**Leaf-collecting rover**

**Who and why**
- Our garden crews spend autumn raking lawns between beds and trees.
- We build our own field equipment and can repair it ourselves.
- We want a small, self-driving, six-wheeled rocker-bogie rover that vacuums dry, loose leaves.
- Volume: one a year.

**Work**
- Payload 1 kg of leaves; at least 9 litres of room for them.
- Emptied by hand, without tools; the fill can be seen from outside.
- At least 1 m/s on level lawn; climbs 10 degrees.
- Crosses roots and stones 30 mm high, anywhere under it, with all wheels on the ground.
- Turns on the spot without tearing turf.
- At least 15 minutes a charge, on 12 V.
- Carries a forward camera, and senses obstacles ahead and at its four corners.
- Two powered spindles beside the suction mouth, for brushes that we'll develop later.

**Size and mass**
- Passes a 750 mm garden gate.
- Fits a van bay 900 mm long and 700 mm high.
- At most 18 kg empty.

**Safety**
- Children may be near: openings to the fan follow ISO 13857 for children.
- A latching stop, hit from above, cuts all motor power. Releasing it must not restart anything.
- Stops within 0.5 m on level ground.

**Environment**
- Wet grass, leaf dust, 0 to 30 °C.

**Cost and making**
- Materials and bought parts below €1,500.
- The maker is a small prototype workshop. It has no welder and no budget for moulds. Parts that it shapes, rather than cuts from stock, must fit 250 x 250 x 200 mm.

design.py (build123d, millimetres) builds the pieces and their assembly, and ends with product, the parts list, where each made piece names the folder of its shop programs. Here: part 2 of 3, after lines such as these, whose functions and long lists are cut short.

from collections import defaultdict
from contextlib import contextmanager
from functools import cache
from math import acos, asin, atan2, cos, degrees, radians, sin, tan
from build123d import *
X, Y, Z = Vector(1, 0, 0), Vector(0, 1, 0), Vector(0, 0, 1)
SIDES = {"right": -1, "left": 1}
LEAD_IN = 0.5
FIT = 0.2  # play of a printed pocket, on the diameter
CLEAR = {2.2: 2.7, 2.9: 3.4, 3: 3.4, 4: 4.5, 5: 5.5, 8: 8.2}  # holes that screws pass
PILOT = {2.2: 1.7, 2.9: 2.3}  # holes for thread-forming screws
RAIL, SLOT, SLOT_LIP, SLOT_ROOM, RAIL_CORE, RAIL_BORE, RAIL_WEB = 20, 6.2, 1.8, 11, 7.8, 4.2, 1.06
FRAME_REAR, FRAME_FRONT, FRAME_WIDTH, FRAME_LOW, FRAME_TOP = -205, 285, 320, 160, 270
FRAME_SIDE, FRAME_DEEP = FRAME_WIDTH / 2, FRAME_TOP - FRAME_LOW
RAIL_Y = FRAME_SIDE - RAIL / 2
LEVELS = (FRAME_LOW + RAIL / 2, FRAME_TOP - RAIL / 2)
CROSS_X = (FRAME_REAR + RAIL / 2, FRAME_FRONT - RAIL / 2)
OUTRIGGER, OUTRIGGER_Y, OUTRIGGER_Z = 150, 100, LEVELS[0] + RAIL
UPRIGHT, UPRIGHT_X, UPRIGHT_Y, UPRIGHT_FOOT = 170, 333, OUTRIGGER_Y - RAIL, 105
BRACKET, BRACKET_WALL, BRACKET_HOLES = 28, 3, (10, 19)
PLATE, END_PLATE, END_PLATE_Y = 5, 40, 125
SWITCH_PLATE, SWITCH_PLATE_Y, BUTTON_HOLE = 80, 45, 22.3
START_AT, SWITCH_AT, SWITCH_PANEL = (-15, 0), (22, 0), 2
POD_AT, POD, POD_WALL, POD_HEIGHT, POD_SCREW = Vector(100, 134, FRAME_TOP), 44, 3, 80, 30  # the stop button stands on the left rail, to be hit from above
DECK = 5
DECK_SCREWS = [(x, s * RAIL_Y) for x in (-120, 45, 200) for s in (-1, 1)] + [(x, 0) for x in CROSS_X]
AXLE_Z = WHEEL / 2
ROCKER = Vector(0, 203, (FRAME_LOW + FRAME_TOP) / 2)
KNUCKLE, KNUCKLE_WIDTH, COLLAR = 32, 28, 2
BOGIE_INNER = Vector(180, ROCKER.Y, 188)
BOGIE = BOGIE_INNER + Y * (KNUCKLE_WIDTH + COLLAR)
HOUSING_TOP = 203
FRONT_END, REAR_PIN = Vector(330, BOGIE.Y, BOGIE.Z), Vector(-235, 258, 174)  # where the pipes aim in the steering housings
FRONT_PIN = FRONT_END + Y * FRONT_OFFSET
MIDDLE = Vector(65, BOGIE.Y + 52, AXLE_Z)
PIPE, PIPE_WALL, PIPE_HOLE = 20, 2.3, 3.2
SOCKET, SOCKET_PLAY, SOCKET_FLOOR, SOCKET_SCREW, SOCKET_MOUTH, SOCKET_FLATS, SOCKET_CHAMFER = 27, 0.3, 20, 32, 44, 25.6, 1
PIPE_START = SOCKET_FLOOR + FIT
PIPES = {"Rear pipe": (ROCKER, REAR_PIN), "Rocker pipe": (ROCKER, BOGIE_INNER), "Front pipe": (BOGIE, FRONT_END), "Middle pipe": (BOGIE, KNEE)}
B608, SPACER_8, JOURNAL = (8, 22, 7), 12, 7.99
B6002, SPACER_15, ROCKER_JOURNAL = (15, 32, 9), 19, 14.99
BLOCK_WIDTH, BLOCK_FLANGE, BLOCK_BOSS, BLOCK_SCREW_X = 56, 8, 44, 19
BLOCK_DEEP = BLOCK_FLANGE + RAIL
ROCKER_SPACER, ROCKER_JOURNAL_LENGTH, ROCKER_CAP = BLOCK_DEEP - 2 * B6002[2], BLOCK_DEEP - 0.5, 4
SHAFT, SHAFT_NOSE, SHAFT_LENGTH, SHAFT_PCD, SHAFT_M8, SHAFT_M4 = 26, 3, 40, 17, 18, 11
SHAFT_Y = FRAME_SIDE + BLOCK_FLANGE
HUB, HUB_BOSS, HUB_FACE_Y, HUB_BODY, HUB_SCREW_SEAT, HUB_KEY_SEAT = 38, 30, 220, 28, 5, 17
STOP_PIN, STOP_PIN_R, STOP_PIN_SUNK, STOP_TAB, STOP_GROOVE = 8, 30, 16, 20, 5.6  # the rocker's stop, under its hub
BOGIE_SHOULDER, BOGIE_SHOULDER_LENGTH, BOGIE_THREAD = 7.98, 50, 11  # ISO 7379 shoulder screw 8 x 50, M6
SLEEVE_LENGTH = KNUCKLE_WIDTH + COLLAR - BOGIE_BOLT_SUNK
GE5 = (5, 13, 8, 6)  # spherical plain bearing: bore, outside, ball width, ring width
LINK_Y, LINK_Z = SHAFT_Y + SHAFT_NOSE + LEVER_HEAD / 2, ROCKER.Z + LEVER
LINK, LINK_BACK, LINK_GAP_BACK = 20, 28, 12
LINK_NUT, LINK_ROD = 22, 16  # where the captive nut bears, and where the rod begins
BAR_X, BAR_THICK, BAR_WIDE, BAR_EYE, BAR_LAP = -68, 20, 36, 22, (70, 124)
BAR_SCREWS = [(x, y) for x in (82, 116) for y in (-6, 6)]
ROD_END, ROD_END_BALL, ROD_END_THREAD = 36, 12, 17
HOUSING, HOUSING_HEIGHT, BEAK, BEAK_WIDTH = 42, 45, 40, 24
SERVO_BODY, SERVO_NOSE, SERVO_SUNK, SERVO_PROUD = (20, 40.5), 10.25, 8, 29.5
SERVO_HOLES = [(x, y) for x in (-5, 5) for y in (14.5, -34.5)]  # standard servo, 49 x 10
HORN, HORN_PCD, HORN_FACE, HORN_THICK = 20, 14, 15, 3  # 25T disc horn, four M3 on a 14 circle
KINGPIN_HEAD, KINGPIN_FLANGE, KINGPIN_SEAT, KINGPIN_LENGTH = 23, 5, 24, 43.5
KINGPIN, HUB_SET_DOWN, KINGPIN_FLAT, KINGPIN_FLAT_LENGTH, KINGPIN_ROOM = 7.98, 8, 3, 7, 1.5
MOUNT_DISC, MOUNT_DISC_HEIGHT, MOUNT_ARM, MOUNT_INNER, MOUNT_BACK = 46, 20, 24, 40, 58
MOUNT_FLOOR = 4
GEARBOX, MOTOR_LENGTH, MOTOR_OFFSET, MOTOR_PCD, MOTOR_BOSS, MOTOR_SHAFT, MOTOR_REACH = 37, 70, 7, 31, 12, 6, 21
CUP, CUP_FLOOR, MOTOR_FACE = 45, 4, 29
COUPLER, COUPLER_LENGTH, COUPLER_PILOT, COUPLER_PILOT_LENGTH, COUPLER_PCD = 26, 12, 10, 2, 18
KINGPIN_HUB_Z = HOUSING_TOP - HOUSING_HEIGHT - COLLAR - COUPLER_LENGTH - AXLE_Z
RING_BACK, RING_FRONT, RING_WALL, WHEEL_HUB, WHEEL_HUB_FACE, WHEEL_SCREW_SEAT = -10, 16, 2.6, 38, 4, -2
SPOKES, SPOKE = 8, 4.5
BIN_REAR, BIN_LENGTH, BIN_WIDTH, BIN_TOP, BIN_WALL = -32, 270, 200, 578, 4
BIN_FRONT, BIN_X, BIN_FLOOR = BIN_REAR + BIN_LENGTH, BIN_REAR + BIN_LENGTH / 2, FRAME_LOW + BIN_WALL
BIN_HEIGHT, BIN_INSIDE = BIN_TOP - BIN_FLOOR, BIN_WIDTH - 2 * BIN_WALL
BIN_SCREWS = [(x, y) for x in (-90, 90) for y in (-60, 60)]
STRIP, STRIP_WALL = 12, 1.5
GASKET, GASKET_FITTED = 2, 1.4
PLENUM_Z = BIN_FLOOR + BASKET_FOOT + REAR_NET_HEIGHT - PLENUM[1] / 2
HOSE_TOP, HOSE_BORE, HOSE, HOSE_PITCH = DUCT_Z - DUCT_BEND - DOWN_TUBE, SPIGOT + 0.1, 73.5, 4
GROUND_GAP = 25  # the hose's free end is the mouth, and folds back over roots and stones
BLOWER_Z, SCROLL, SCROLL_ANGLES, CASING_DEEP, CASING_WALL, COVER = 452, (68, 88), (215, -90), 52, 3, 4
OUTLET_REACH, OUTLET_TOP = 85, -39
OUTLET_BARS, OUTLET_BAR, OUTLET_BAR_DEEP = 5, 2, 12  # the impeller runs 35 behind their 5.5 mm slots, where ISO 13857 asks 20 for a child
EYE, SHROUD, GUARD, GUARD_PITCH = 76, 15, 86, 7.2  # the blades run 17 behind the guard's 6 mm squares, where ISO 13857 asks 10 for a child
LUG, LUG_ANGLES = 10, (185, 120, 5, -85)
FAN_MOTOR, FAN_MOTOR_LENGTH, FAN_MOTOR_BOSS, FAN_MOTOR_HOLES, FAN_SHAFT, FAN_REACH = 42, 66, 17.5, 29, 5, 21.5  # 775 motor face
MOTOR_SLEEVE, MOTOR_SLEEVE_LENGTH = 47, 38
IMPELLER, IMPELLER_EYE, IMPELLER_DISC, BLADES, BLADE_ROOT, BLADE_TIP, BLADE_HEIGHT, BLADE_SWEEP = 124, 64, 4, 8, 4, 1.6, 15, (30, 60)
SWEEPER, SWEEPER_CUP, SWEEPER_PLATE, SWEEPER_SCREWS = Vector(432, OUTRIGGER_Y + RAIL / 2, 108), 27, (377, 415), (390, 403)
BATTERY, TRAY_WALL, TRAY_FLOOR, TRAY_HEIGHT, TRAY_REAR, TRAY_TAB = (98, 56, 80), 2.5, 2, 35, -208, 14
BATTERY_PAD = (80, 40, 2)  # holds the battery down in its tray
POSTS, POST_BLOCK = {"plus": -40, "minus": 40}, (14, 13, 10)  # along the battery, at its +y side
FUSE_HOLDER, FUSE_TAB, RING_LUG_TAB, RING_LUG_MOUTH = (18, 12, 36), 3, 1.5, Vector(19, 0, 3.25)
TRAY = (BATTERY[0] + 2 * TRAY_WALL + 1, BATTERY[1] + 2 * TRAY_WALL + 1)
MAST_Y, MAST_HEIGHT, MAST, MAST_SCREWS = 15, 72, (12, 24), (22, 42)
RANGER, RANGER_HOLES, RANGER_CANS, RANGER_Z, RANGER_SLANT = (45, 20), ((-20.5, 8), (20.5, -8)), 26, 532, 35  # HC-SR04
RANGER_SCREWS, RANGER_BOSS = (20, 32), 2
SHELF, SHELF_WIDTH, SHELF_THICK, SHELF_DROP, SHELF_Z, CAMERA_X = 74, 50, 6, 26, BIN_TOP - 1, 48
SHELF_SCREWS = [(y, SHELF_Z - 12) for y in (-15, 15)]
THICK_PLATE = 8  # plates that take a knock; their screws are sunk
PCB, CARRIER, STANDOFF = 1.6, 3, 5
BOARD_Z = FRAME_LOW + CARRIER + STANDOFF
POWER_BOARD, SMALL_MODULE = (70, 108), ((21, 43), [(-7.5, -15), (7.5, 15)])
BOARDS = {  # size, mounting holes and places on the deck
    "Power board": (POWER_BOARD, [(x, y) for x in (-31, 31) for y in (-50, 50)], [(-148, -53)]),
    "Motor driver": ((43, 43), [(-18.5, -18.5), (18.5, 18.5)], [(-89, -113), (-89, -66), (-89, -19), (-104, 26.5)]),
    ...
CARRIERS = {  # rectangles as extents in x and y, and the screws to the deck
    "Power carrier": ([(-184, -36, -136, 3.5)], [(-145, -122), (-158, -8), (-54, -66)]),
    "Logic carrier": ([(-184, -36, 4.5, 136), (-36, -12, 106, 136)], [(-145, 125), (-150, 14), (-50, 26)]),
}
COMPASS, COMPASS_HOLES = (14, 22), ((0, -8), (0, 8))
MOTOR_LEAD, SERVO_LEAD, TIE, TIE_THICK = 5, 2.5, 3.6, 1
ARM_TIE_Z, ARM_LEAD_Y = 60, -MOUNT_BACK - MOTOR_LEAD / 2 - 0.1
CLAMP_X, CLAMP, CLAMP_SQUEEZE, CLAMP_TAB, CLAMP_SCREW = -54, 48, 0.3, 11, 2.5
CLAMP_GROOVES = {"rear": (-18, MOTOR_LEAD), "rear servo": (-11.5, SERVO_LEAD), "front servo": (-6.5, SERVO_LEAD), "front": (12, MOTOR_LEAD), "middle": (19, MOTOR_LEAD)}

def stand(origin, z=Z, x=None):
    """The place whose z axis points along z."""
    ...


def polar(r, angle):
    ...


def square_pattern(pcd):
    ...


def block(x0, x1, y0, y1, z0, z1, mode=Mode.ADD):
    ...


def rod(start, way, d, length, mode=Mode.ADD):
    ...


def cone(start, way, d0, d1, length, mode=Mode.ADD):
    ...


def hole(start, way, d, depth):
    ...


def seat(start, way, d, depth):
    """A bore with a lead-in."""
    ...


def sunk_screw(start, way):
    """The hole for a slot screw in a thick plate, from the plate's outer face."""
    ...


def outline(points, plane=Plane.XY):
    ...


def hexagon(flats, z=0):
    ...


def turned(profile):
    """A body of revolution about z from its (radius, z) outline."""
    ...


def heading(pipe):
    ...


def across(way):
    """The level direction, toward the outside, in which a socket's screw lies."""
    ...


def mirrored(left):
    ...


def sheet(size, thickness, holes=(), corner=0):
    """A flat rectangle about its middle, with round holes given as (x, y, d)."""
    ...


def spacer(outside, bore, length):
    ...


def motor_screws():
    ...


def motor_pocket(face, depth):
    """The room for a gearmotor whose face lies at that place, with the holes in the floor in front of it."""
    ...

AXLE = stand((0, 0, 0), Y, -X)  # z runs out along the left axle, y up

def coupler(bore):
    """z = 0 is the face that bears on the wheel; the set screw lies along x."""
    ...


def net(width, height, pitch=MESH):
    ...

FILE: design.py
# Blower; z leaves the bin's rear wall, y is up

def scroll_radius(angle):
    return SCROLL[0] + (SCROLL[1] - SCROLL[0]) * (angle - SCROLL_ANGLES[0]) / (SCROLL_ANGLES[1] - SCROLL_ANGLES[0])


def scroll_lugs():
    return [polar(scroll_radius(angle) + 2.5, angle) for angle in LUG_ANGLES]


def scroll(inset=0, z=0):
    """The casing's outline, or with an inset the room inside it, which is open at the outlet."""
    first, last = SCROLL_ANGLES[0] + 2 * inset, SCROLL_ANGLES[1]
    points = [polar(scroll_radius(a) - inset, a) for a in (first + (last - first) * k / 12 for k in range(13))]
    mouth = -OUTLET_REACH - inset
    with BuildSketch(Plane.XY.offset(z)) as sketch:
        with BuildLine():
            for k in range(0, 12, 2):
                ThreePointArc(*points[k:k + 3])
            Polyline(points[-1], (mouth, points[-1][1]), (mouth, points[0][1]), points[0])
        make_face()
        if not inset:
            with Locations(*scroll_lugs()):
                Circle(LUG / 2)
                Circle(CLEAR[4] / 2, mode=Mode.SUBTRACT)
    return sketch.sketch


def make_blower_gasket():
    with BuildPart() as piece:
        extrude(scroll(), GASKET, dir=Z)
        Box(GUARD + 1, GUARD + 1, 2 * GASKET, mode=Mode.SUBTRACT)
    return piece.part


def make_inlet_guard():
    """It lies in the gasket's window, between the casing and the bin's wall"""
    return net(GUARD, GUARD, GUARD_PITCH)


def make_blower_casing():
    low, high, back = CASING_WALL - SCROLL[1], OUTLET_TOP - CASING_WALL, OUTLET_BAR_DEEP - OUTLET_REACH
    pitch = (high - low + OUTLET_BAR) / (OUTLET_BARS + 1)
    with BuildPart() as piece:
        extrude(scroll(), CASING_DEEP, dir=Z)
        extrude(scroll(CASING_WALL, CASING_WALL), CASING_DEEP, dir=Z, mode=Mode.SUBTRACT)
        rod((0, 0, 0), Z, IMPELLER, SHROUD)  # the blades' shroud, with its bell mouth
        cone((0, 0, 0), Z, EYE, IMPELLER_EYE, SHROUD, Mode.SUBTRACT)
        for k in range(1, OUTLET_BARS + 1):  # finger guard across the outlet, its bars tied at the cover's side
            block(-OUTLET_REACH, back, low + k * pitch - OUTLET_BAR, low + k * pitch, 0, CASING_DEEP)
        block(-OUTLET_REACH, back, low, high, CASING_DEEP - OUTLET_BAR, CASING_DEEP)
    return piece.part


def make_blower_cover():
    with BuildPart() as piece:
        extrude(scroll(), COVER, dir=Z)
        rod((0, 0, COVER), Z, MOTOR_SLEEVE, MOTOR_SLEEVE_LENGTH)
        seat((0, 0, COVER + MOTOR_SLEEVE_LENGTH), -Z, FAN_MOTOR + 2 * FIT, MOTOR_SLEEVE_LENGTH)
        hole((0, 0, 0), Z, FAN_MOTOR_BOSS + FIT, COVER)
        for s in (-1, 1):
            hole((s * FAN_MOTOR_HOLES / 2, 0, 0), Z, CLEAR[4], COVER)
            for angle in (55, 90, 125):  # the impeller draws cooling air through the motor's face
                hole(polar(FAN_MOTOR_HOLES / 2, s * angle), Z, CLEAR[4], COVER)
    return piece.part


def make_impeller():
    """z points at the inlet; the blades trail a right-handed turn, and taper from a thick root."""
    r0, r1 = IMPELLER_EYE / 2, IMPELLER / 2 - BLADE_ROOT / 2 - 0.2
    with BuildPart() as blade:
        for z, thick in ((IMPELLER_DISC, BLADE_ROOT), (IMPELLER_DISC + BLADE_HEIGHT, BLADE_TIP)):
            with BuildSketch(Plane.XY.offset(z)):
                SlotArc(ThreePointArc(polar(r0, 0), polar((r0 + r1) / 2, -BLADE_SWEEP[0]), polar(r1, -BLADE_SWEEP[1]), mode=Mode.PRIVATE), thick)
        loft(ruled=True)
    with BuildPart() as piece:
        rod((0, 0, 0), Z, IMPELLER, IMPELLER_DISC)
        with PolarLocations(0, BLADES):
            add(blade.part)
        hole((0, 0, 0), Z, COUPLER_PILOT + FIT, IMPELLER_DISC)
        for x, y in square_pattern(COUPLER_PCD):
            hole((x, y, 0), Z, CLEAR[3], IMPELLER_DISC)
    return piece.part


def make_impeller_hub():
    return coupler(FAN_SHAFT)


# Holders

SWEEPER_FACE = stand((0, 0, 0), -Z, Y)  # the shaft points down, the gearbox lies forward of it


@cache
def make_left_sweeper_holder():
    rear, front = (x - SWEEPER.X for x in SWEEPER_PLATE)
    screw_z = OUTRIGGER_Z - SWEEPER.Z
    with BuildPart() as piece:
        block(rear, front, 0, THICK_PLATE, -CUP_FLOOR, screw_z + RAIL / 2)
        block(rear, MOTOR_OFFSET, 0, CUP / 2 - 0.5, -CUP_FLOOR, SWEEPER_CUP)
        rod((MOTOR_OFFSET, 0, -CUP_FLOOR), Z, CUP, CUP_FLOOR + SWEEPER_CUP)
        extrude(outline([(THICK_PLATE, SWEEPER_CUP), (CUP / 2 - 0.5, SWEEPER_CUP), (THICK_PLATE, screw_z - RAIL / 2)], Plane.YZ.offset(rear)), front - rear, dir=X)
        motor_pocket(SWEEPER_FACE, SWEEPER_CUP)
        for x in SWEEPER_SCREWS:
            sunk_screw((x - SWEEPER.X, THICK_PLATE, screw_z), -Y)
    return piece.part


def make_right_sweeper_holder():
    return mirrored(make_left_sweeper_holder())


def tray_screws():
    """From the tray's rear outer corner: one on the side rail, one on the rear cross rail."""
    return [(TRAY[0] + TRAY_TAB / 2, -RAIL / 2), (CROSS_X[0] - TRAY_REAR, -TRAY[1] - TRAY_TAB / 2)]


@cache
def make_left_battery_tray():
    length, width = TRAY
    with BuildPart() as piece:
        block(0, length, -width, 0, 0, TRAY_HEIGHT)
        block(TRAY_WALL, length - TRAY_WALL, TRAY_WALL - width, -TRAY_WALL, TRAY_FLOOR, TRAY_HEIGHT, Mode.SUBTRACT)
        with BuildSketch():
            with Locations(*tray_screws()):
                Rectangle(TRAY_TAB, TRAY_TAB)
                Circle(CLEAR[5] / 2, mode=Mode.SUBTRACT)
        extrude(amount=PLATE)
    return piece.part


def make_right_battery_tray():
    return mirrored(make_left_battery_tray())


def make_compass_mast():
    thick, wide = MAST
    with BuildPart() as piece:
        block(-RAIL / 2, RAIL / 2, -wide / 2, MAST_SCREWS[1] + 8, 0, THICK_PLATE)
        block(-RAIL / 2, thick - RAIL / 2, -wide / 2, wide / 2, 0, MAST_HEIGHT)
        for y in MAST_SCREWS:
            sunk_screw((0, y, THICK_PLATE), -Z)
        for x, y in COMPASS_HOLES:
            hole((x + (thick - RAIL) / 2, y, MAST_HEIGHT), -Z, PILOT[2.2], 7)
    return piece.part


def ranger_bosses(face):
    """Stand-offs behind a ranger whose board lies at that place."""
    plane = Plane(face)
    for x, y in RANGER_HOLES:
        for point in (plane.from_local_coords((x, y, 0)), plane.from_local_coords((x, -y, 0))):
            cone(point, -plane.z_dir, 4.8, 7, RANGER_BOSS)
            hole(point, -plane.z_dir, PILOT[2.2], 6)


RANGER_WAY = Vector(cos(radians(RANGER_SLANT)), 0, sin(radians(RANGER_SLANT)))
RANGER_START, RANGER_BACK = Vector(-3, 0, 6), RANGER[0] + 4
RANGER_FACE = stand(RANGER_START + RANGER_WAY * RANGER_BACK / 2, RANGER_WAY.cross(Y), RANGER_WAY) * Pos(0, 0, RANGER_BOSS)


def make_ranger_mount():
    """x runs along the bin's wall from its corner, z leaves the wall."""
    end = RANGER_START + RANGER_WAY * (RANGER_BACK + 2)
    wedge = [(RANGER_START.X, RANGER_START.Z), (RANGER_START.X, 2), (STRIP, 2), (STRIP, 0), (end.X + 2, 0), (end.X + 2, end.Z), (end.X, end.Z)]
    with BuildPart() as piece:
        extrude(outline(wedge, Plane.XZ), RANGER[1] / 2 + 2, both=True)
        ranger_bosses(RANGER_FACE)
        for u in RANGER_SCREWS:
            hole((u, 0, 0), Z, PILOT[2.9], 10)
    return piece.part


SHELF_RANGER = stand((SHELF + RANGER_BOSS, 0, -SHELF_DROP / 2), X, Y)


def make_camera_shelf():
    """The origin is on the bin's front wall, level with the shelf's top."""
    half = SHELF_WIDTH / 2
    with BuildPart() as piece:
        block(0, SHELF, -half, half, -SHELF_THICK, 0)
        block(0, BIN_WALL, -half, half, -SHELF_DROP, 0)
        block(SHELF - 9, SHELF, -half, half, -SHELF_DROP, 0)
        extrude(outline([(0, 0), (0, -SHELF_DROP), (BIN_WALL, -SHELF_DROP), (30, -SHELF_THICK), (30, 0)], Plane.XZ), 2, both=True)
        ranger_bosses(SHELF_RANGER)
        hole((CAMERA_X, 0, 0), -Z, 6.8, SHELF_THICK)  # for the camera's 1/4-20 screw
        for y, z in SHELF_SCREWS:
            hole((0, y, z - SHELF_Z), X, CLEAR[4], BIN_WALL)
    return piece.part


@cache
def make_left_lead_clamp():
    """The origin is under the middle of the rail; the tab is screwed to the rail's inner side."""
    inner = -RAIL / 2
    with BuildPart() as piece:
        block(-CLAMP / 2, CLAMP / 2, inner, RAIL / 2 - 2, -THICK_PLATE, 0)
        block(CLAMP_SCREW - CLAMP_TAB / 2, CLAMP_SCREW + CLAMP_TAB / 2, inner - PLATE, inner, -THICK_PLATE, RAIL - 2)
        hole((CLAMP_SCREW, inner, RAIL / 2), -Y, CLEAR[5], PLATE)
        for x, d in CLAMP_GROOVES.values():
            block(x - d / 2 - 0.1, x + d / 2 + 0.1, -RAIL / 2, RAIL / 2, CLAMP_SQUEEZE - d, 0, Mode.SUBTRACT)
    return piece.part


def make_right_lead_clamp():
    return mirrored(make_left_lead_clamp())


def board_screws(name):
    _, holes, places = BOARDS[name]
    return [[(x + u, y + v) for u, v in holes] for x, y in places]


def carrier_posts(name):
    _, _, y0, y1 = CARRIERS[name][0][0]
    return [(x, y) for board in BOARDS for screws in board_screws(board) for x, y in screws if y0 < y < y1]


def carrier(name):
    rectangles, bolts = CARRIERS[name]
    with BuildPart() as piece:
        for extents in rectangles:
            block(*extents, 0, CARRIER)
        corner = (CROSS_X[0] + RAIL / 2, (FRAME_SIDE - RAIL) * (1 if bolts[0][1] > 0 else -1))
        with Locations(corner):  # room for the frame's corner bracket
            Box(2 * BRACKET + 2, 2 * BRACKET + 2, 2 * CARRIER, mode=Mode.SUBTRACT)
        for x, y in carrier_posts(name):
            rod((x, y, 0), Z, 5.6, CARRIER + STANDOFF)
            hole((x, y, CARRIER + STANDOFF), -Z, PILOT[2.2], 6.5)
        for x, y in bolts:
            hole((x, y, 0), Z, CLEAR[4], CARRIER)
    return piece.part


def make_power_carrier():
    return carrier("Power carrier")


def make_logic_carrier():
    return carrier("Logic carrier")


def make_power_board():
    return sheet(POWER_BOARD, PCB, [(x, y, CLEAR[2.2]) for x, y in BOARDS["Power board"][1]])


# Standard parts

HEADS = {  # across, high, key
    "ISO4762": {3: (5.5, 3, 2.5), 4: (7, 4, 3), 5: (8.5, 5, 4)},
    "ISO7380": {3: (5.7, 1.65, 2), 4: (7.6, 2.2, 2.5), 5: (9.5, 2.75, 3)},
    "ISO4017": {8: (13, 5.3, 0)},
    "TAPPING": {2.2: (4.2, 1.83, 0), 2.9: (5.5, 2.41, 0)},
}
NUTS = {3: (5.5, 2.4, 4), 4: (7, 3.2, 5), 5: (8, 4.7, 6.2), 6: (10, 5.2, 7), 8: (13, 6.8, 9.2)}  # flats, height, height with nylon ring
WASHERS = {4: (4.3, 9, 0.8), 6: (6.4, 12, 1.6)}


def shank(d, length, point=0):
    tip = [(0, -length), (0.1 * d, -length), (d / 2, point - length)] if point else [(0, -length), (0.38 * d, -length), (d / 2, 0.12 * d - length)]
    return tip + [(d / 2, 0)]


def make_screw(kind, d, length):
    wide, high, key = HEADS[kind][d]
    r = wide / 2
    head = {"ISO4762": [(r, 0), (r, 0.9 * high), (0.9 * r, high), (0, high)],
            "ISO7380": [(r, 0), (r, 0.15 * high), (0.9 * r, 0.4 * high), (0.45 * r, high), (0, high)],
            "ISO4017": [(0, 0)],
            "TAPPING": [(r, 0), (r, 0.58 * high), (0.66 * r, high), (0, high)]}[kind]
    with BuildPart() as piece:
        add(turned(shank(d, length, 0.8 * d * (kind == "TAPPING")) + head))
        if kind == "ISO4017":
            extrude(hexagon(wide), high)
        elif key:
            extrude(hexagon(key, high), -0.55 * high, mode=Mode.SUBTRACT)
        else:
            with Locations((0, 0, high)):
                Box(0.5 * wide, 0.12 * wide, high, mode=Mode.SUBTRACT)
                Box(0.12 * wide, 0.5 * wide, high, mode=Mode.SUBTRACT)
    return piece.part


def make_set_screw(d, length):
    with BuildPart() as piece:
        add(turned(shank(d, length) + [(0, 0)]))
        extrude(hexagon(d / 2), -d / 2, mode=Mode.SUBTRACT)
    return piece.part


def make_shoulder_screw():
    r, end, head = BOGIE_SHOULDER / 2, -BOGIE_SHOULDER_LENGTH, 5.5
    with BuildPart() as piece:
        add(turned([(x, z + end) for x, z in shank(6, BOGIE_THREAD)] + [(r - LEAD_IN, end), (r, end + LEAD_IN), (r, 0), (6.5, 0), (6.5, head - LEAD_IN), (6, head), (0, head)]))
        extrude(hexagon(4, head), -3.3, mode=Mode.SUBTRACT)
    return piece.part


def make_threaded_rod(d, length):
    return turned(shank(d, length) + [(0, 0)])


def make_nut(d, locking=False, thin=False):
    flats, high, with_ring = NUTS[d]
    with BuildPart() as piece:
        extrude(hexagon(flats), d / 2 if thin else high)
        if locking:
            cone((0, 0, high), Z, 0.94 * flats, 0.8 * flats, with_ring - high)
        hole((0, 0, 0), Z, d, with_ring)
    return piece.part


def make_washer(d):
    bore, outside, thick = WASHERS[d]
    return spacer(outside, bore, thick)


def make_dowel(d, length):
    return turned([(0, 0), (0.4 * d, 0), (d / 2, 0.1 * d), (d / 2, length - 0.1 * d), (0.4 * d, length), (0, length)])


def make_bearing_ring(bearing, inner):
    bore, outside, width = bearing
    split = bore + 0.32 * (outside - bore)
    return spacer(split, bore, width) if inner else spacer(outside, split + 0.1, width)


# Bought units

def make_corner_bracket():
    """Its legs lie along x and z."""
    w, half = BRACKET_WALL, RAIL / 2
    with BuildPart() as piece:
        extrude(outline([(0, 0), (BRACKET, 0), (BRACKET, w), (w, BRACKET), (0, BRACKET)], Plane.XZ), half, both=True)
        block(w, BRACKET, 2.5 - half, half - 2.5, w, BRACKET, Mode.SUBTRACT)
        for plane in (Plane.XY, Plane(origin=(0, 0, 0), x_dir=Z, z_dir=X)):
            with BuildSketch(plane):
                with Locations((sum(BRACKET_HOLES) / 2, 0)):
                    SlotCenterToCenter(BRACKET_HOLES[1] - BRACKET_HOLES[0], CLEAR[5])
            extrude(amount=w, mode=Mode.SUBTRACT)
    return piece.part


def make_slot_nut():
    """z = 0 is the rail's face and x runs along the slot."""
    with BuildPart() as piece:
        add(turned([(2.5, -0.6), (3, -0.6), (3, -SLOT_LIP), (5, -SLOT_LIP), (5, -3.6), (3.6, -5), (2.5, -5)]))
        Box(6.05, RAIL, RAIL, mode=Mode.INTERSECT)
    return piece.part


def make_gearmotor():
    with BuildPart() as piece:
        rod((0, MOTOR_OFFSET, 0), -Z, GEARBOX, 24)
        rod((0, MOTOR_OFFSET, -24), -Z, 34.5, 33)
        rod((0, MOTOR_OFFSET, -57), -Z, 12, 3)
        rod((0, MOTOR_OFFSET, -60), -Z, 34, PCB)  # encoder board, magnet disc and six-pole plug
        rod((0, MOTOR_OFFSET, -60), -Z, 15, MOTOR_LENGTH - 62)
        block(-7.5, 7.5, MOTOR_OFFSET + 9, MOTOR_OFFSET + 15, -MOTOR_LENGTH, -60)
        rod((0, 0, 0), Z, MOTOR_BOSS, 6)
        hole((0, 0, 6), -Z, MOTOR_SHAFT + 0.06, 16)
        for k in range(6):
            hole(Vector(*polar(MOTOR_PCD / 2, 60 * k)) + Y * MOTOR_OFFSET, -Z, 3, 6)
    return piece.part


def d_shaft(d, reach):
    with BuildPart() as piece:
        rod((0, 0, -10), Z, d, 10 + reach)
        block(d / 2 - 0.5, d, -d, d, 8, reach, Mode.SUBTRACT)
    return piece.part


def make_gearmotor_shaft():
    return d_shaft(MOTOR_SHAFT, MOTOR_REACH)


def make_blower_motor():
    with BuildPart() as piece:
        rod((0, 0, 0), -Z, FAN_MOTOR, FAN_MOTOR_LENGTH)
        fillet(piece.faces().sort_by(Axis.Z)[0].edges(), 2)
        rod((0, 0, 4.5), -Z, FAN_MOTOR_BOSS, FAN_MOTOR_LENGTH + 9)
        hole((0, 0, 4.5), -Z, FAN_SHAFT + 0.06, 14.5)
        for s in (-1, 1):
            hole((s * FAN_MOTOR_HOLES / 2, 0, 0), -Z, 4, 6)
            block(-2.4, 2.4, s * 15 - 0.4, s * 15 + 0.4, -FAN_MOTOR_LENGTH - 7, -FAN_MOTOR_LENGTH)
        with Locations((0, 0, -MOTOR_SLEEVE_LENGTH - 5)), PolarLocations(FAN_MOTOR / 2, 4):  # vents
            Box(6, 12, 7, mode=Mode.SUBTRACT)
    return piece.part


def make_blower_shaft():
    return d_shaft(FAN_SHAFT, FAN_REACH)


def make_servo():
    width, length = SERVO_BODY
    with BuildPart() as piece:
        block(-width / 2, width / 2, SERVO_NOSE - length, SERVO_NOSE, -SERVO_SUNK, SERVO_PROUD)
        fillet(piece.edges().filter_by(Axis.Z) + piece.faces().sort_by(Axis.Z)[-1].edges(), 1.5)
        block(-9, 9, SERVO_NOSE - length - 7, SERVO_NOSE + 7, 0, 2.5)
        block(-3, 3, SERVO_NOSE, SERVO_NOSE + 2, 22, 26)  # grommet of the lead
        for x, y in SERVO_HOLES:
            hole((x, y, 0), Z, CLEAR[2.9], 2.5)
        hole((0, 0, -SERVO_SUNK), Z, 6.06, 10)
    return piece.part


def make_servo_horn():
    with BuildPart() as piece:
        rod((0, 0, 2), -Z, 6, HORN_FACE)
        rod((0, 0, -HORN_FACE), Z, HORN, HORN_THICK)
        rod((0, 0, -HORN_FACE), Z, 9, HORN_THICK + 3)
        rod((0, 0, -HORN_FACE), -Z, 5.5, 1.7)  # head of the screw in the servo's spline
        for x, y in square_pattern(HORN_PCD):
            hole((x, y, -HORN_FACE), Z, 3, HORN_THICK)
    return piece.part


def ball(d, width, bore):
    with BuildPart() as piece:
        Sphere(d / 2)
        Box(d, d, width, mode=Mode.INTERSECT)
        Hole(bore / 2)
    return piece.part


def make_rod_end():
    with BuildPart() as piece:
        Cylinder(BAR_EYE / 2, 9)
        cone((9, 0, 0), X, 8.5, 12.5, 8)
        rod((17, 0, 0), X, 12.5, ROD_END - 17)
        with BuildSketch(Plane.YZ.offset(ROD_END)):
            RegularPolygon(6.5, 6, major_radius=False)
        extrude(amount=-5)
        Sphere(8, mode=Mode.SUBTRACT)
        hole((ROD_END, 0, 0), -X, 8, ROD_END_THREAD)
    return piece.part


def make_rod_end_ball():
    return ball(15.9, ROD_END_BALL, 8)


def make_lever_bearing():
    with BuildPart() as piece:
        Cylinder(GE5[1] / 2, GE5[3])
        Sphere(5.6, mode=Mode.SUBTRACT)
    return piece.part


def make_lever_ball():
    return ball(11.1, GE5[2], GE5[0])


def make_hose():
    bore, length = HOSE_BORE / 2, HOSE_TOP - GROUND_GAP
    cuff, folds = 10, int((length - 20) // HOSE_PITCH)
    pitch = (length - 2 * cuff) / folds
    ribs = [point for k in range(folds) for point in ((bore + 0.6, cuff + k * pitch), (HOSE / 2, cuff + (k + 0.35) * pitch), (HOSE / 2, cuff + (k + 0.65) * pitch))]
    return turned([(bore, 0), (bore + 0.6, 0), *ribs, (bore + 0.6, length - cuff), (bore + 0.6, length), (bore, length)])


def make_hose_clip():
    r = HOSE_BORE / 2 + 0.6
    with BuildPart() as piece:
        add(spacer(2 * r + 1.4, 2 * r, 8))
        rod((-9, r + 4, 4), X, 7.6, 18)
    return piece.part


def cable_tie(bundle, lock):
    """A band round the outline of what it binds, with its lock at a given point."""
    with BuildPart() as piece:
        with BuildSketch():
            offset(bundle, TIE_THICK)
            with Locations(lock):
                Rectangle(5, 5)
            add(bundle, mode=Mode.SUBTRACT)
        extrude(amount=TIE / 2, both=True)
    return piece.part


def make_pipe_tie():
    """z runs along the pipe; the leads lie toward -y."""
    r, drop, lobe = PIPE / 2, 12.4, 5.3
    slant = degrees(asin((r - lobe) / drop))
    upper, lower = Vector(polar(r, -slant)), Vector(polar(lobe, -slant)) - Y * drop
    with BuildSketch() as bundle:
        with BuildLine():
            ThreePointArc(upper, (0, r), (-upper.X, upper.Y))
            Line((-upper.X, upper.Y), (-lower.X, lower.Y))
            ThreePointArc((-lower.X, lower.Y), (0, -drop - lobe), lower)
            Line(lower, upper)
        make_face()
    return cable_tie(bundle.sketch, (0, -drop - lobe - 2.3))


def make_arm_tie():
    half, far = MOUNT_ARM / 2, ARM_LEAD_Y - MOTOR_LEAD / 2 - 0.1
    bundle = outline([(half, -MOUNT_INNER), (-half, -MOUNT_INNER), (-half, -MOUNT_BACK), (-1.5, far), (1.5, far), (half, -MOUNT_BACK)])
    return cable_tie(bundle, (half + 2.3, -(MOUNT_BACK + MOUNT_INNER) / 2))


def post_face(pole):
    """The middle of a battery post's side, where its screw goes in."""
    return Vector(POSTS[pole], BATTERY[1] / 2 - FUSE_TAB, BATTERY[2] + POST_BLOCK[2] / 2)


def make_battery():
    length, width, height = BATTERY
    with BuildPart() as piece:
        with BuildSketch():
            RectangleRounded(length - 1, width - 1, 2)
        extrude(amount=height)
        with BuildSketch(Plane.XY.offset(height)):
            RectangleRounded(length, width, 2.5)
        extrude(amount=-14)
        block(-length / 2 + 5, length / 2 - 5, -width / 2 + 4, 4, height, height + 1.5)  # filler strip
        for pole in POSTS:
            middle = post_face(pole) - Y * POST_BLOCK[1] / 2
            with Locations(middle):
                Box(*POST_BLOCK)
            hole(middle + Z * POST_BLOCK[2] / 2, -Z, 5, 1.2)
            hole(post_face(pole), -Y, 5, 7)
    return piece.part


def make_battery_pad():
    return sheet(BATTERY_PAD[:2], BATTERY_PAD[2], corner=3)


def make_battery_fuse():
    """z = 0 is the tab's face on the plus post; the holder hangs toward -y, down the battery's side."""
    wide, thick, long = FUSE_HOLDER
    with BuildPart() as piece:
        block(-POST_BLOCK[0] / 2, POST_BLOCK[0] / 2, -4, 5, 0, FUSE_TAB)
        block(-wide / 2, wide / 2, -long, 7, FUSE_TAB, FUSE_TAB + thick)
        hole((0, 0, 0), Z, CLEAR[5], FUSE_TAB)
        hole((0, 0, FUSE_TAB), Z, 10.5, thick)
    return piece.part


def make_ring_lug():
    """z = 0 is the ring's face on the minus post; the lead is crimped into the barrel, along x."""
    with BuildPart() as piece:
        rod((0, 0, 0), Z, 9, RING_LUG_TAB)
        block(0, 10, -3, 3, 0, RING_LUG_TAB)
        rod(RING_LUG_MOUTH, -X, 6, 11)
        hole((0, 0, 0), Z, 5.3, RING_LUG_TAB)
    return piece.part


def make_ranger():
    """Its corner holes are drilled out to take the screws."""
    with BuildPart() as piece:
        add(sheet(RANGER, PCB, [(x, s * y, 2.4) for x, y in RANGER_HOLES for s in (-1, 1)]))
        for s in (-1, 1):
            rod((s * RANGER_CANS / 2, 0, PCB), Z, 16, 12)
            hole((s * RANGER_CANS / 2, 0, PCB + 12), -Z, 13, 2)
        block(-4.5, 4.5, 5.5, 9, PCB, PCB + 3)
        block(-5, 5, -RANGER[1] / 2 - 10, -RANGER[1] / 2 + 2, PCB, PCB + 2.6)  # header with its plug
    return piece.part

def make_camera():
    """The origin is its 1/4-20 socket."""
    with BuildPart() as piece:
        block(-24, 28, -19, 19, 0, 16)
        fillet(piece.edges().filter_by(Axis.Y), 4)
        for s in (-1, 1):  # seam between the leaves of the folded clip
            block(-24, 20, s * 19 - 1, s * 19 + 1, 11.5, 12.5, Mode.SUBTRACT)
        with BuildSketch(Plane.YZ.offset(13)):
            with Locations((0, 27)):
                SlotOverall(70, 26)
        extrude(amount=21)
        rod((34, 0, 27), X, 16, 2)
        hole((36, 0, 27), -X, 9, 1.5)
        hole((0, 0, 0), Z, 6.35, 6)
    return piece.part


def make_camera_screw():
    return turned(shank(6.35, 10) + [(5.5, 0), (5.5, 3), (4.5, 4), (0, 4)])


def panel_button(head):
    """A 22 mm button from the outline of its head; z = 0 is the panel's face."""
    with BuildPart() as piece:
        add(turned([(0, -32), (10, -32), (10, -14), (11, -14), (11, 0), (14, 0), (14, 5), *head]))
        for s in (-1, 1):
            block(s * 5 - 0.5, s * 5 + 0.5, -3, 3, -39, -32)
    return piece.part


def make_stop_button():
    return panel_button([(8, 5), (8, 12), (16, 12), (16, 17), (11, 21), (0, 22)])


def make_start_button():
    return panel_button([(13, 9), (11, 9), (11, 8), (0, 8)])


def make_button_nut():
    with BuildPart() as piece:
        extrude(hexagon(26), 4)
        hole((0, 0, 0), Z, 22, 4)
    return piece.part


def make_main_switch():
    with BuildPart() as piece:
        block(-9.5, 9.5, -6.35, 6.35, -11, 0)
        block(-10.5, 10.5, -7.5, 7.5, 0, 2)
        extrude(outline([(-8.3, 2), (8.3, 2), (8.3, 5.1), (0, 3.1), (-8.3, 2.1)], Plane.XZ), 5, both=True)
        for s in (-1, 1):
            block(s * 3.5 - 0.4, s * 3.5 + 0.4, -2.4, 2.4, -17.1, -11)
    return piece.part


def module(size, holes, parts, cans=()):
    """A bought circuit board, with its larger parts as (x, y, length, width, height) and its round ones as (x, y, d, height); all with one size of hole"""
    with BuildPart() as piece:
        add(sheet(size, PCB, [(x, y, CLEAR[2.2]) for x, y in holes], 1.5))
        for x, y, length, width, height in parts:
            block(x - length / 2, x + length / 2, y - width / 2, y + width / 2, PCB, PCB + height)
        for x, y, d, height in cans:
            rod((x, y, PCB), Z, d, height)
    return piece.part


def make_motor_driver():
    parts = [(0, 0, 20, 22, 18), (-17, 4, 8, 10, 10), (17, -6, 8, 20, 10), (0, 18.5, 20, 5, 9)]  # heat sink, supply, motors, logic
    return module(*BOARDS["Motor driver"][:2], parts, [(-5, -16, 8, 11), (5, -16, 8, 11)])


def make_relay_module():
    return module(*BOARDS["Relay module"][:2], [(0, 0, 15.5, 19, 15.5), (-2, 18, 15, 8, 10), (3, -19, 8, 3, 9)])


def make_step_down_module():
    parts = [(3, -2, 12, 12, 7), (-7, 4, 5, 10, 10), (4, -19, 10, 4, 9), (-4, 19, 10, 4, 9)]  # coil, trimmer, inlet, outlet
    return module(*SMALL_MODULE, parts, [(1, -12.5, 8, 10), (-0.5, 11, 8, 10)])


def make_blower_controller():
    parts = [(0, 0, 14, 16, 12), (4, -19, 10, 4, 9), (-4, 19, 10, 4, 9), (-9, 0, 2.5, 8, 9)]  # heat sink, outlet, inlet, logic
    return module(*SMALL_MODULE, parts, [(1, -12.5, 8, 10)])


def make_level_shifter():
    return module(*BOARDS["Level shifter"][:2], [(-6, 0, 2.5, 15, 9), (1, 0, 2.5, 15, 9)])


def make_microcontroller():
    parts = [(-11, -43, 12, 16, 11), (16, -44, 9, 14, 11), (-24, 2, 2.5, 68, 8.5), (24, 8, 2.5, 64, 8.5), (-2, 45, 46, 5, 8.5), (0, 5, 14, 14, 1.5)]
    return module(*BOARDS["Microcontroller"][:2], parts)


def make_servo_board():
    parts = [(7, -2, 7.6, 46, 9), (-8, 0, 8, 7, 9), (-2, 28, 15, 2.5, 9), (-1, -12, 4.5, 10, 1.2)]
    return module(*BOARDS["Servo board"][:2], parts, [(-6, 16, 8, 12)])


def make_inertial_sensor():
    return module(*BOARDS["Inertial sensor"][:2], [(0, 0, 4, 4, 1), (-6, 0, 2.5, 20, 9)])


def make_computer():
    parts = [(-18, -34, 14, 17, 16), (0, -34, 14, 17, 16), (18, -32, 16, 21, 13.5), (-24.5, 10, 5, 51, 8.5), (0, 13, 15, 15, 8), (24, 30, 7.5, 9, 3.2)]
    return module(*BOARDS["Computer"][:2], parts)


def make_compass():
    return module(COMPASS, COMPASS_HOLES, [(-1, 0, 3, 3, 1), (5, 0, 2.5, 10, 6)])


# Where each copy stands, in the order of assembly. Screws in tapped metal go in with medium threadlocker;
# those that pass through acrylic or ASA, which it would crack, have a nylon locking patch instead.

at = defaultdict(list)
bodies = defaultdict(list, frame=[])
benches = [[]]
joins = []


def put(piece, places, body="frame", way=None, travel=40, path=None, **how):
    """Places copies in one step; they come from their own +z unless a way, or a path of several moves, is given. Returns their names."""
    places = [places] if isinstance(places, Location) else places
    names = [f"{piece}-{len(at[piece]) + k + 1}" for k in range(len(places))]
    at[piece] += places
    bodies[body] += names
    route = {"path": [tuple(move) for move in path]} if path else {"from": tuple(way or Plane(places[0]).z_dir), "travel": travel}
    benches[-1].append({"put": list(names), **({} if "in_place" in how else route), **how})
    return names


def put_unit(fixed, moving, place, on, body, way, travel=40, turn=0):
    """The two parts of one bought unit, which go in together."""
    names = put(fixed, place, on, way, travel) + put(moving, place * Rot(0, 0, turn), body, way, travel)
    benches[-1][-2:] = [{**benches[-1][-1], "put": names}]
    return names


@contextmanager
def aside(name, way, travel):
    """What is put within is built on the bench, and then goes in as one."""
    benches.append([])
    yield
    steps = benches.pop()
    benches[-1] += [{"group": name, "steps": steps}, {"put": [f"@{name}"], "from": tuple(way), "travel": travel}]


def join(kind, firsts, seconds):
    joins.extend([a, b, kind] for a in firsts for b in seconds)


def hand(point, s):
    return Vector(point.X, s * point.Y, point.Z)


def drop_nuts(points, out, along):
    """Hammer nuts drop into a rail's slot and lock with a quarter turn; their springs keep them in place."""
    for point in points:
        put("Slot nut", stand(point, out, along), travel=10, turn={"at": tuple(point), "axis": tuple(out), "angle": -90})


def bolt_to_rail(points, out):
    put("Plate screw", [stand(Vector(point) + out * PLATE, out) for point in points], travel=15)


def hang_bracket(corner, a, b, crossing=False):
    """A cast bracket with legs along a and b, screwed on by its first leg. Where the rails cross, that screw sits at the near end of its slot."""
    point = Vector(corner) + a * BRACKET_HOLES[not crossing]
    drop_nuts([point], b, a.cross(b) if crossing else a)
    put("Corner bracket", stand(corner, b, a), way=(a + b).normalized(), travel=15)
    put("Bracket screw", stand(point + b * BRACKET_WALL, b), travel=35)


def second_nut(corner, a, b):
    drop_nuts([Vector(corner) + b * BRACKET_HOLES[1]], a, b)


def second_screw(corner, a, b):
    put("Bracket screw", stand(Vector(corner) + b * BRACKET_HOLES[1] + a * BRACKET_WALL, a), travel=35)


def bracket(corner, a, b, crossing=False):
    second_nut(corner, a, b)
    hang_bracket(corner, a, b, crossing)
    second_screw(corner, a, b)


def bearing_pair(spacer_piece, start, way, width, holder, on, body, kind="Pivot", deep=B608[2]):
    """Two bearings pressed into a hub from its two ends, on the bench, with a spacer between their inner rings."""
    rings = (f"{kind} bearing outer ring", f"{kind} bearing inner ring")
    near = put_unit(*rings, stand(start, way), on, body, -way, 15)
    put(spacer_piece, stand(start + way * deep, way), body, travel=width)
    far = put_unit(*rings, stand(start + way * (width - deep), way), on, body, way, 15)
    join("press", [near[0], far[0]], holder)


def cross_screw(centre, way, s, body):
    """The screw and nut that clock a pipe in its socket, and hold it while the epoxy sets."""
    point, side = hand(centre + way * SOCKET_SCREW, s), hand(across(way), s)
    put("Pipe screw", stand(point + side * SOCKET_FLATS / 2, side), body, travel=32)
    put("Lock nut M3", stand(point - side * SOCKET_FLATS / 2, -side), body, travel=8)


def pipe_middle(pipe):
    return (PIPES[pipe][0] + PIPES[pipe][1]) / 2


def fit_pipe(pipe, s, body, holder):
    """Each pipe is bonded into both its sockets, so that it can neither rock nor twist on its screws."""
    start, way = PIPES[pipe][0], heading(pipe)
    name = put(pipe, stand(hand(start + way * PIPE_START, s), hand(way, s), hand(across(way), s)), body, travel=30)
    join("glue", name, holder)
    cross_screw(start, way, s, body)
    along = hand(way, s)
    join("tie", put("Pipe tie", stand(hand(pipe_middle(pipe), s), along, Z.cross(along)), body, in_place="tied"), name)
    return name


def fit_link(pipe, s, body, holder, piece, place, bearings=None):
    """A pipe in its holder, and the piece on its far end, which has its bearings already: (spacer, start, way, width, the body that they carry)."""
    tube = fit_pipe(pipe, s, body, holder)
    if bearings:
        with aside(piece.lower(), hand(heading(pipe), s), 30):
            name = put(piece, place, body)
            bearing_pair(*bearings[:4], name, body, bearings[4])
    else:
        name = put(piece, place, body, hand(heading(pipe), s), 30)
    join("glue", tube, name)
    cross_screw(PIPES[pipe][1], -heading(pipe), s, body)
    return name


def fit_gearmotor(face, on, body, turn=0):
    """A gearmotor in its cup, and the coupler on its shaft. Returns the motor's names and the place of the coupler's face."""
    motor = put_unit("Gearmotor", "Gearmotor shaft", face, on, body, -Plane(face).z_dir, 62, turn)
    put("Motor screw", [face * Pos(point + Z * CUP_FLOOR) for point in motor_screws()], on, travel=12)
    hub = face * Rot(0, 0, turn) * Pos(0, 0, MOTOR_REACH - COUPLER_PILOT_LENGTH)
    put("Coupler", hub, body, travel=20)
    put("Set screw", hub * stand((MOTOR_SHAFT / 2 - 0.5 + 10, 0, -COUPLER_LENGTH / 2), X), body, travel=12)
    return motor, hub


def fit_ranger(face):
    put("Ranger", face, travel=10)
    put("Board screw", [face * Pos(x, y, PCB) for x, y in RANGER_HOLES], travel=10)


def side_rail(s, z):
    put("Side rail", stand((FRAME_REAR + RAIL, s * RAIL_Y, z), X, Y), way=-Y * s)


def cross_rail(x, z, way):
    put("Cross rail", stand((x, -FRAME_SIDE, z), Y, X), way=way)


def build_lower_frame():
    inner, low = FRAME_SIDE - RAIL, LEVELS[0]
    put("Deck", Pos((FRAME_REAR + FRAME_FRONT) / 2, 0, FRAME_LOW - DECK))
    with aside("lower frame", Z, 40):
        cross_rail(CROSS_X[0], low, Z)
        for s in SIDES.values():
            side_rail(s, low)
            bracket((CROSS_X[0] + RAIL / 2, s * inner, low), X, -Y * s)
        cross_rail(CROSS_X[1], low, X)
        for s in SIDES.values():
            bracket((CROSS_X[1] - RAIL / 2, s * inner, low), -X, -Y * s)
        for x, y in DECK_SCREWS:
            drop_nuts([Vector(x, y, FRAME_LOW)], -Z, X if y else Y)
    bolt_to_rail([(x, y, FRAME_LOW) for x, y in DECK_SCREWS], -Z)


def build_upper_frame():
    """It goes on after the boards and the outriggers, whose screws it covers."""
    inner, (low, high) = FRAME_SIDE - RAIL, LEVELS
    for side, s in SIDES.items():
        holes = {z: [Vector(u * BLOCK_SCREW_X, s * FRAME_SIDE, z) for u in (-1, 1)] for z in LEVELS}
        drop_nuts(holes[low], Y * s, X)
        with aside(f"{side} rocker block", Y * s, 40):
            holder = put("Rocker block", stand((0, s * FRAME_SIDE, ROCKER.Z), Y * s, -X * s))
            bearing_pair("Rocker spacer", Vector(0, s * inner, ROCKER.Z), Y * s, BLOCK_DEEP, holder, "frame", f"{side} rocker", "Rocker", B6002[2])
        bolt_to_rail(holes[low], Y * s)
        with aside(f"{side} upper rail", -Y * s, 40):
            side_rail(s, high)
            drop_nuts(holes[high], Y * s, X)
        bolt_to_rail(holes[high], Y * s)
    put("Bar rail", stand((BAR_X, -inner, high), Y, -X), way=Z)
    for s in SIDES.values():
        bracket((BAR_X - RAIL / 2, s * inner, high), -X, -Y * s)
    for end, x, inward in zip(("rear", "front"), CROSS_X, (X, -X)):
        corners = [(Vector(x, s * inner, high) + inward * RAIL / 2, -Y * s, inward) for s in SIDES.values()]
        for corner in corners:
            second_nut(*corner)
        with aside(f"{end} upper rail", Z, 40):
            cross_rail(x, high, Z)
            for corner in corners:
                hang_bracket(*corner)
        for corner in corners:
            second_screw(*corner)
    plates = [("End plate", FRAME_REAR, s * END_PLATE_Y, -X) for s in SIDES.values()] + [("End plate", FRAME_FRONT, 0, X), ("Switch plate", FRAME_REAR, SWITCH_PLATE_Y, -X)]
    for piece, x, y, out in plates:
        holes = [Vector(x, y, z) for z in LEVELS]
        drop_nuts(holes, out, Y)
        put(piece, stand((x, y, ROCKER.Z), out, Z.cross(out)), travel=15)
        bolt_to_rail(holes, out)


def fit_controls():
    panel = at["Switch plate"][0]
    put("Start button", panel * Pos(*START_AT, PLATE), travel=50)
    put("Start button nut", panel * Pos(*START_AT) * Rot(180, 0, 0), travel=40)
    join("press", put("Main switch", panel * Pos(*SWITCH_AT, PLATE), travel=25), ["Switch plate-1"])
    holes = [Vector(POD_AT.X + s * POD_SCREW, RAIL_Y, FRAME_TOP) for s in (-1, 1)]
    drop_nuts(holes, Z, X)
    with aside("stop pod", Z, 15):
        put("Stop pod", Pos(POD_AT))
        put("Stop button", Pos(POD_AT + Z * POD_HEIGHT), travel=50)
        put("Stop button nut", stand(POD_AT + Z * (POD_HEIGHT - PLATE), -Z), travel=POD_HEIGHT)
    bolt_to_rail(holes, Z)


def fit_outriggers():
    for s in SIDES.values():
        top = OUTRIGGER_Z - RAIL / 2
        put("Outrigger", stand((FRAME_FRONT - RAIL, s * OUTRIGGER_Y, OUTRIGGER_Z), X, Y), way=Z, travel=20)
        bracket((CROSS_X[1], s * (OUTRIGGER_Y + RAIL / 2), top), Z, Y * s, crossing=True)
        bracket((FRAME_FRONT, s * OUTRIGGER_Y, top), -Z, X, crossing=True)
        put("Upright", Pos(UPRIGHT_X, s * UPRIGHT_Y, UPRIGHT_FOOT), way=-Y * s, travel=20)
        bracket((UPRIGHT_X, s * (UPRIGHT_Y + RAIL / 2), top), Y * s, -Z, crossing=True)


def washer_and_nut(places):
    put("Washer M4", places, travel=12)
    put("Lock nut M4", [place * Pos(0, 0, WASHERS[4][2]) for place in places], travel=12)


def bolt_to_deck(points, top):
    put("Button screw", [Pos(x, y, top) for x, y in points], travel=18)
    washer_and_nut([stand((x, y, FRAME_LOW - DECK), -Z) for x, y in points])


def fit_boards():
    for name, (_, bolts) in CARRIERS.items():
        put(name, Pos(0, 0, FRAME_LOW), travel=25)
        bolt_to_deck(bolts, FRAME_LOW + CARRIER)
    for name, (_, _, places) in BOARDS.items():
        put(name, [Pos(x, y, BOARD_Z) for x, y in places], travel=20)
        put("Board screw", [Pos(x, y, BOARD_Z + PCB) for screws in board_screws(name) for x, y in screws], travel=20)


def corner_pin(end, s):
    return hand(FRONT_PIN if end == "front" else REAR_PIN, s)


def wheel_centre(end, s):
    point = hand(MIDDLE, s) if end == "middle" else corner_pin(end, s)
    return Vector(point.X, point.Y, AXLE_Z)


def station(end, s):
    """The middle of a wheel, with +y toward the outside."""
    return Pos(wheel_centre(end, s)) * Rot(0, 0, 0 if s > 0 else 180)


motors, servos, rims, lugs = {}, {}, {}, {}


def kingpin_bearings(side, end):
    foot = wheel_centre(end, SIDES[side]) + Z * (HOUSING_TOP - HOUSING_HEIGHT - AXLE_Z)
    return "Kingpin spacer", foot, Z, HOUSING_HEIGHT - KINGPIN_SEAT, f"{side} {end} steering"


def fit_steering(side, end, on):
    s, body = SIDES[side], f"{side} {end} steering"
    top = station(end, s) * Pos(0, 0, HOUSING_TOP - AXLE_Z)
    rings = [name for name in bodies[body] if name.startswith("Pivot bearing inner ring")]
    with aside(body, Z, 70):
        servos[body] = put_unit("Servo", "Servo horn", top, on, body, Z)
        join("glue", put("Kingpin", top * Pos(0, 0, -HORN_FACE), body, -Z, 10), rings)
        put("Horn screw", [top * stand((x, y, -HORN_FACE - KINGPIN_FLANGE), -Z) for x, y in square_pattern(HORN_PCD)], body, travel=12)
    put("Servo screw", [top * Pos(x, y, 2.5) for x, y in SERVO_HOLES], on, travel=30)
    put("Kingpin hub", top * Pos(0, 0, -HOUSING_HEIGHT), body, -Z, 22)
    put("Hub screw", top * stand((KINGPIN_FLAT + 8, 0, -HOUSING_HEIGHT - HUB_SET_DOWN), X), body, travel=14)
    mount = put("Corner mount", station(end, s), body, -Z, 22)
    put("Screw M3x10", [station(end, s) * stand((x, y, KINGPIN_HUB_Z - MOUNT_FLOOR), -Z) for x, y in square_pattern(COUPLER_PCD)], body, travel=15)
    join("tie", put("Arm tie", station(end, s) * Pos(0, 0, ARM_TIE_Z), body, in_place="tied"), mount)
    fit_wheel(side, end, body, 180 / SPOKES)


def fit_wheel(side, end, on, turn):
    body, axle = f"{side} {end} wheel", station(end, SIDES[side]) * AXLE
    motors[body], hub = fit_gearmotor(axle * Pos(0, 0, -MOTOR_FACE), on, body, turn)
    wheel = hub * Pos(0, 0, -RING_BACK)
    with aside(body, Plane(axle).z_dir, 50):
        rims[body], = put("Rim", wheel, body)
        join("glue", put("Wheel centre", wheel, body, travel=50), [rims[body]])
    put("Wheel screw", [wheel * Pos(x, y, WHEEL_SCREW_SEAT) for x, y in square_pattern(COUPLER_PCD)], body, travel=25)


def fit_suspension(side):
    s, Side, rocker, bogie = SIDES[side], side.capitalize(), f"{side} rocker", f"{side} bogie"
    out, pivot = Y * s, lambda y: Vector(0, s * y, ROCKER.Z)
    shaft = stand(pivot(SHAFT_Y), out, Z)
    put("Rocker shaft", shaft, rocker)
    put("Rocker cap", stand(pivot(FRAME_SIDE - RAIL), -out), rocker, travel=10)
    put("Rocker bolt", stand(pivot(FRAME_SIDE - RAIL - ROCKER_CAP), -out), rocker, travel=25)
    with aside(f"{side} hub", out, 45):
        hub = put(f"{Side} rocker hub", Pos(hand(ROCKER, s)), rocker)
        pin = put("Stop pin", stand(pivot(SHAFT_Y + SHAFT_NOSE + STOP_PIN_SUNK) - Z * STOP_PIN_R, -out), rocker, travel=20)
        eye = put_unit("Lever bearing", "Lever ball", stand((0, s * LINK_Y, LINK_Z), out), rocker, f"{side} link", -out, 10)
        join("press", pin + eye[:1], hub)
    put("Screw M4x16", [stand(pivot(HUB_FACE_Y - HUB_SCREW_SEAT) + Vector(x, 0, z), out) for x, z in square_pattern(SHAFT_PCD)], rocker, travel=22)
    put("Screw M3x10", Pos(hand(ROCKER, s) + Z * HUB_KEY_SEAT), rocker, travel=15)
    fit_link("Rear pipe", s, rocker, hub, f"{Side} rear housing", Pos(REAR_PIN.X, s * REAR_PIN.Y, HOUSING_TOP), kingpin_bearings(side, "rear"))
    inner = hand(BOGIE_INNER, s) - out * KNUCKLE_WIDTH / 2
    knuckle = fit_link("Rocker pipe", s, rocker, hub, f"{Side} rocker knuckle", Pos(hand(BOGIE_INNER, s)), ("Pivot spacer", inner, out, KNUCKLE_WIDTH, bogie))
    with aside(f"{side} bogie", out, 50):
        fork = put(f"{Side} bogie knuckle", Pos(hand(BOGIE, s)), bogie)
        join("glue", put("Bogie sleeve", stand(inner + out * KNUCKLE_WIDTH, out), bogie, travel=35), fork)
        fit_link("Front pipe", s, bogie, fork, f"{Side} front housing", Pos(FRONT_PIN.X, s * FRONT_PIN.Y, HOUSING_TOP), kingpin_bearings(side, "front"))
        fit_link("Middle pipe", s, bogie, fork, f"{Side} middle mount", Pos(hand(MIDDLE, s)))
        put("Bogie bolt", stand(inner + out * (KNUCKLE_WIDTH + SLEEVE_LENGTH), out), bogie, travel=75)
    lugs[side] = knuckle + fork
    put("Pivot collar", stand(inner, -out), bogie, travel=14)
    put("Washer M6", stand(inner - out * COLLAR, -out), bogie, travel=12)
    put("Lock nut M6", stand(inner - out * (COLLAR + WASHERS[6][2]), -out), bogie, travel=10)
    fit_steering(side, "rear", rocker)
    fit_steering(side, "front", bogie)
    fit_wheel(side, "middle", bogie, 0)


def fit_differential():
    low = Vector(BAR_X, 0, LINK_Z - BAR_THICK / 2)
    drop_nuts([Vector(BAR_X, 0, FRAME_TOP)], Z, Y)
    put("Bar post", Pos(BAR_X, 0, FRAME_TOP), travel=15)
    with aside("differential", Z, 30):
        centre = put("Bar centre", Pos(low) * Rot(0, 0, 90), "bar")
        bearing_pair("Bar spacer", low, Z, BAR_THICK, centre, "bar", "frame")
        for s in SIDES.values():
            end = Pos(low) * Rot(0, 0, 90 * s)
            put("Bar end", end, "bar", travel=15)
            put("Bar screw", [end * stand((x, y, 0), -Z) for x, y in BAR_SCREWS], "bar", travel=28)
            put("Lock nut M3", [end * Pos(x, y, BAR_THICK) for x, y in BAR_SCREWS], "bar", travel=8)
        for side, s in SIDES.items():
            link, eye = f"{side} link", Vector(BAR_X, s * LINK_Y, LINK_Z)
            put_unit("Rod end", "Rod end ball", Pos(eye), link, "bar", Y * s, 30)
            put("Rod end bolt", Pos(eye + Z * BAR_THICK / 2), "bar", travel=36)
            put("Lock nut M8", stand(eye - Z * BAR_THICK / 2, -Z), "bar", travel=16)
            put("Link rod", stand((-LINK_ROD, eye.Y, eye.Z), X), link, travel=20)
            put("Thin nut M8", stand(eye + X * ROD_END, X), link, travel=22)
            with aside(link, X, 15):
                put("Link", Pos(0, eye.Y, eye.Z), link)
                put("Thin nut M8", stand((-LINK_NUT, eye.Y, eye.Z), X, Y), link, Z, 20)
    put("Bar cap", Pos(low + Z * BAR_THICK), travel=10)
    put("Bar bolt", Pos(low + Z * (BAR_THICK + PLATE)), travel=45)
    for side, s in SIDES.items():
        put("Link bolt", stand((0, s * (LINK_Y + LINK / 2), LINK_Z), Y * s), f"{side} link", travel=32)
        put("Lock nut M5", stand((0, s * (LINK_Y - LINK / 2), LINK_Z), -Y * s), f"{side} link", travel=12)


BIN_CORNERS = [(-1, -1, 0), (1, -1, 90), (1, 1, 180), (-1, 1, 270)]  # ends in x and y, and the turn of a piece on that corner
BLOWER = stand((BIN_REAR - GASKET_FITTED, 0, BLOWER_Z), -X, -Y)
BLOWER_FACE = BLOWER * Pos(0, 0, CASING_DEEP + COVER) * Rot(0, 180, 0)
SHELF_PLACE = Pos(BIN_FRONT, 0, SHELF_Z)
RANGER_MOUNTS = {  # the corner, the way along its wall, and the way out of that wall
    **{f"{side} rear": (Vector(BIN_REAR, s * BIN_WIDTH / 2, RANGER_Z), X, Y * s) for side, s in SIDES.items()},
    **{f"{side} front": (Vector(BIN_FRONT, s * BIN_WIDTH / 2, RANGER_Z), -Y * s, X) for side, s in SIDES.items()},
}


def ranger_place(name):
    """Each ranger hangs with its plug downward."""
    corner, along, out = RANGER_MOUNTS[name]
    face = stand(corner, out, along) * RANGER_FACE
    return face if Plane(face).y_dir.Z > 0 else face * Rot(0, 0, 180)


def fit_corner_ranger(name):
    corner, along, out = RANGER_MOUNTS[name]
    put("Ranger mount", stand(corner, out, along), travel=15)
    put("Mount screw", [stand(corner + along * u - out * BIN_WALL, -out) for u in RANGER_SCREWS], travel=15)
    fit_ranger(ranger_place(name))


def fit_camera():
    put("Camera shelf", SHELF_PLACE, way=X, travel=15)
    through_wall([(BIN_FRONT - BIN_WALL, y, z) for y, z in SHELF_SCREWS], 2 * BIN_WALL)
    fit_ranger(SHELF_PLACE * SHELF_RANGER)
    put("Camera", SHELF_PLACE * Pos(CAMERA_X, 0, 0), travel=15)
    put("Camera screw", SHELF_PLACE * stand((CAMERA_X, 0, -SHELF_THICK), -Z), travel=12)


def fit_bin():
    """Each wall gets all that is screwed to it while it still lies on the bench; then the bin is cemented."""
    middle, sides = BIN_FLOOR + BIN_HEIGHT / 2, []
    with aside("bin", Z, 130):
        floor = put("Bin floor", Pos(BIN_X, 0, FRAME_LOW))
        with aside("rear wall", Z, 20):
            rear = put("Rear wall", stand((BIN_REAR + BIN_WALL, 0, middle), -X, -Y))
            fit_blower()
            join("glue", put("Plenum", stand((BIN_REAR + BIN_WALL, 0, PLENUM_Z), X, Y), travel=15), rear)
        with aside("front wall", Z, 20):
            front = put("Front wall", stand((BIN_FRONT - BIN_WALL, 0, middle), X, Y))
            fit_camera()
            fit_elbow()
            for side in SIDES:
                fit_corner_ranger(f"{side} front")
        for (side, s), y in zip(SIDES.items(), (-BIN_INSIDE / 2, BIN_WIDTH / 2)):
            with aside(f"{side} wall", Y * s, 20):
                sides += put("Side wall", stand((BIN_X, y, middle), -Y, X))
                fit_corner_ranger(f"{side} rear")
        join("glue", rear + front + sides, floor)
        join("glue", rear + front, sides)
        for u, v, turn in BIN_CORNERS:
            corner = Pos(BIN_X + u * BIN_LENGTH / 2, v * BIN_WIDTH / 2) * Rot(0, 0, turn)
            trim = put("Corner strip", corner * Pos(-STRIP_WALL, -STRIP_WALL, FRAME_LOW + 1), way=Y * v if u > 0 else -X, travel=20)
            trim += put("Corner cap", corner * Pos(0, 0, BIN_TOP), way=Vector(u, v).normalized(), travel=20)
            join("glue", trim, [sides[v > 0], (rear + front)[u > 0]])
    bolt_to_deck([(BIN_X + x, y) for x, y in BIN_SCREWS], BIN_FLOOR)


def through_wall(points, grip):
    """Screws through the front wall from its inner side, with washers on the acrylic and low heads that the basket passes."""
    put("Washer M4", [stand(point, -X) for point in points], travel=12)
    put("Button screw", [stand(Vector(point) - X * WASHERS[4][2], -X) for point in points], travel=18)
    for x, y, z in points:
        put("Lock nut M4", stand((x + grip, y, z), X), path=(X * 10, Y * (120 if y > 0 else -120) - Z * 30))
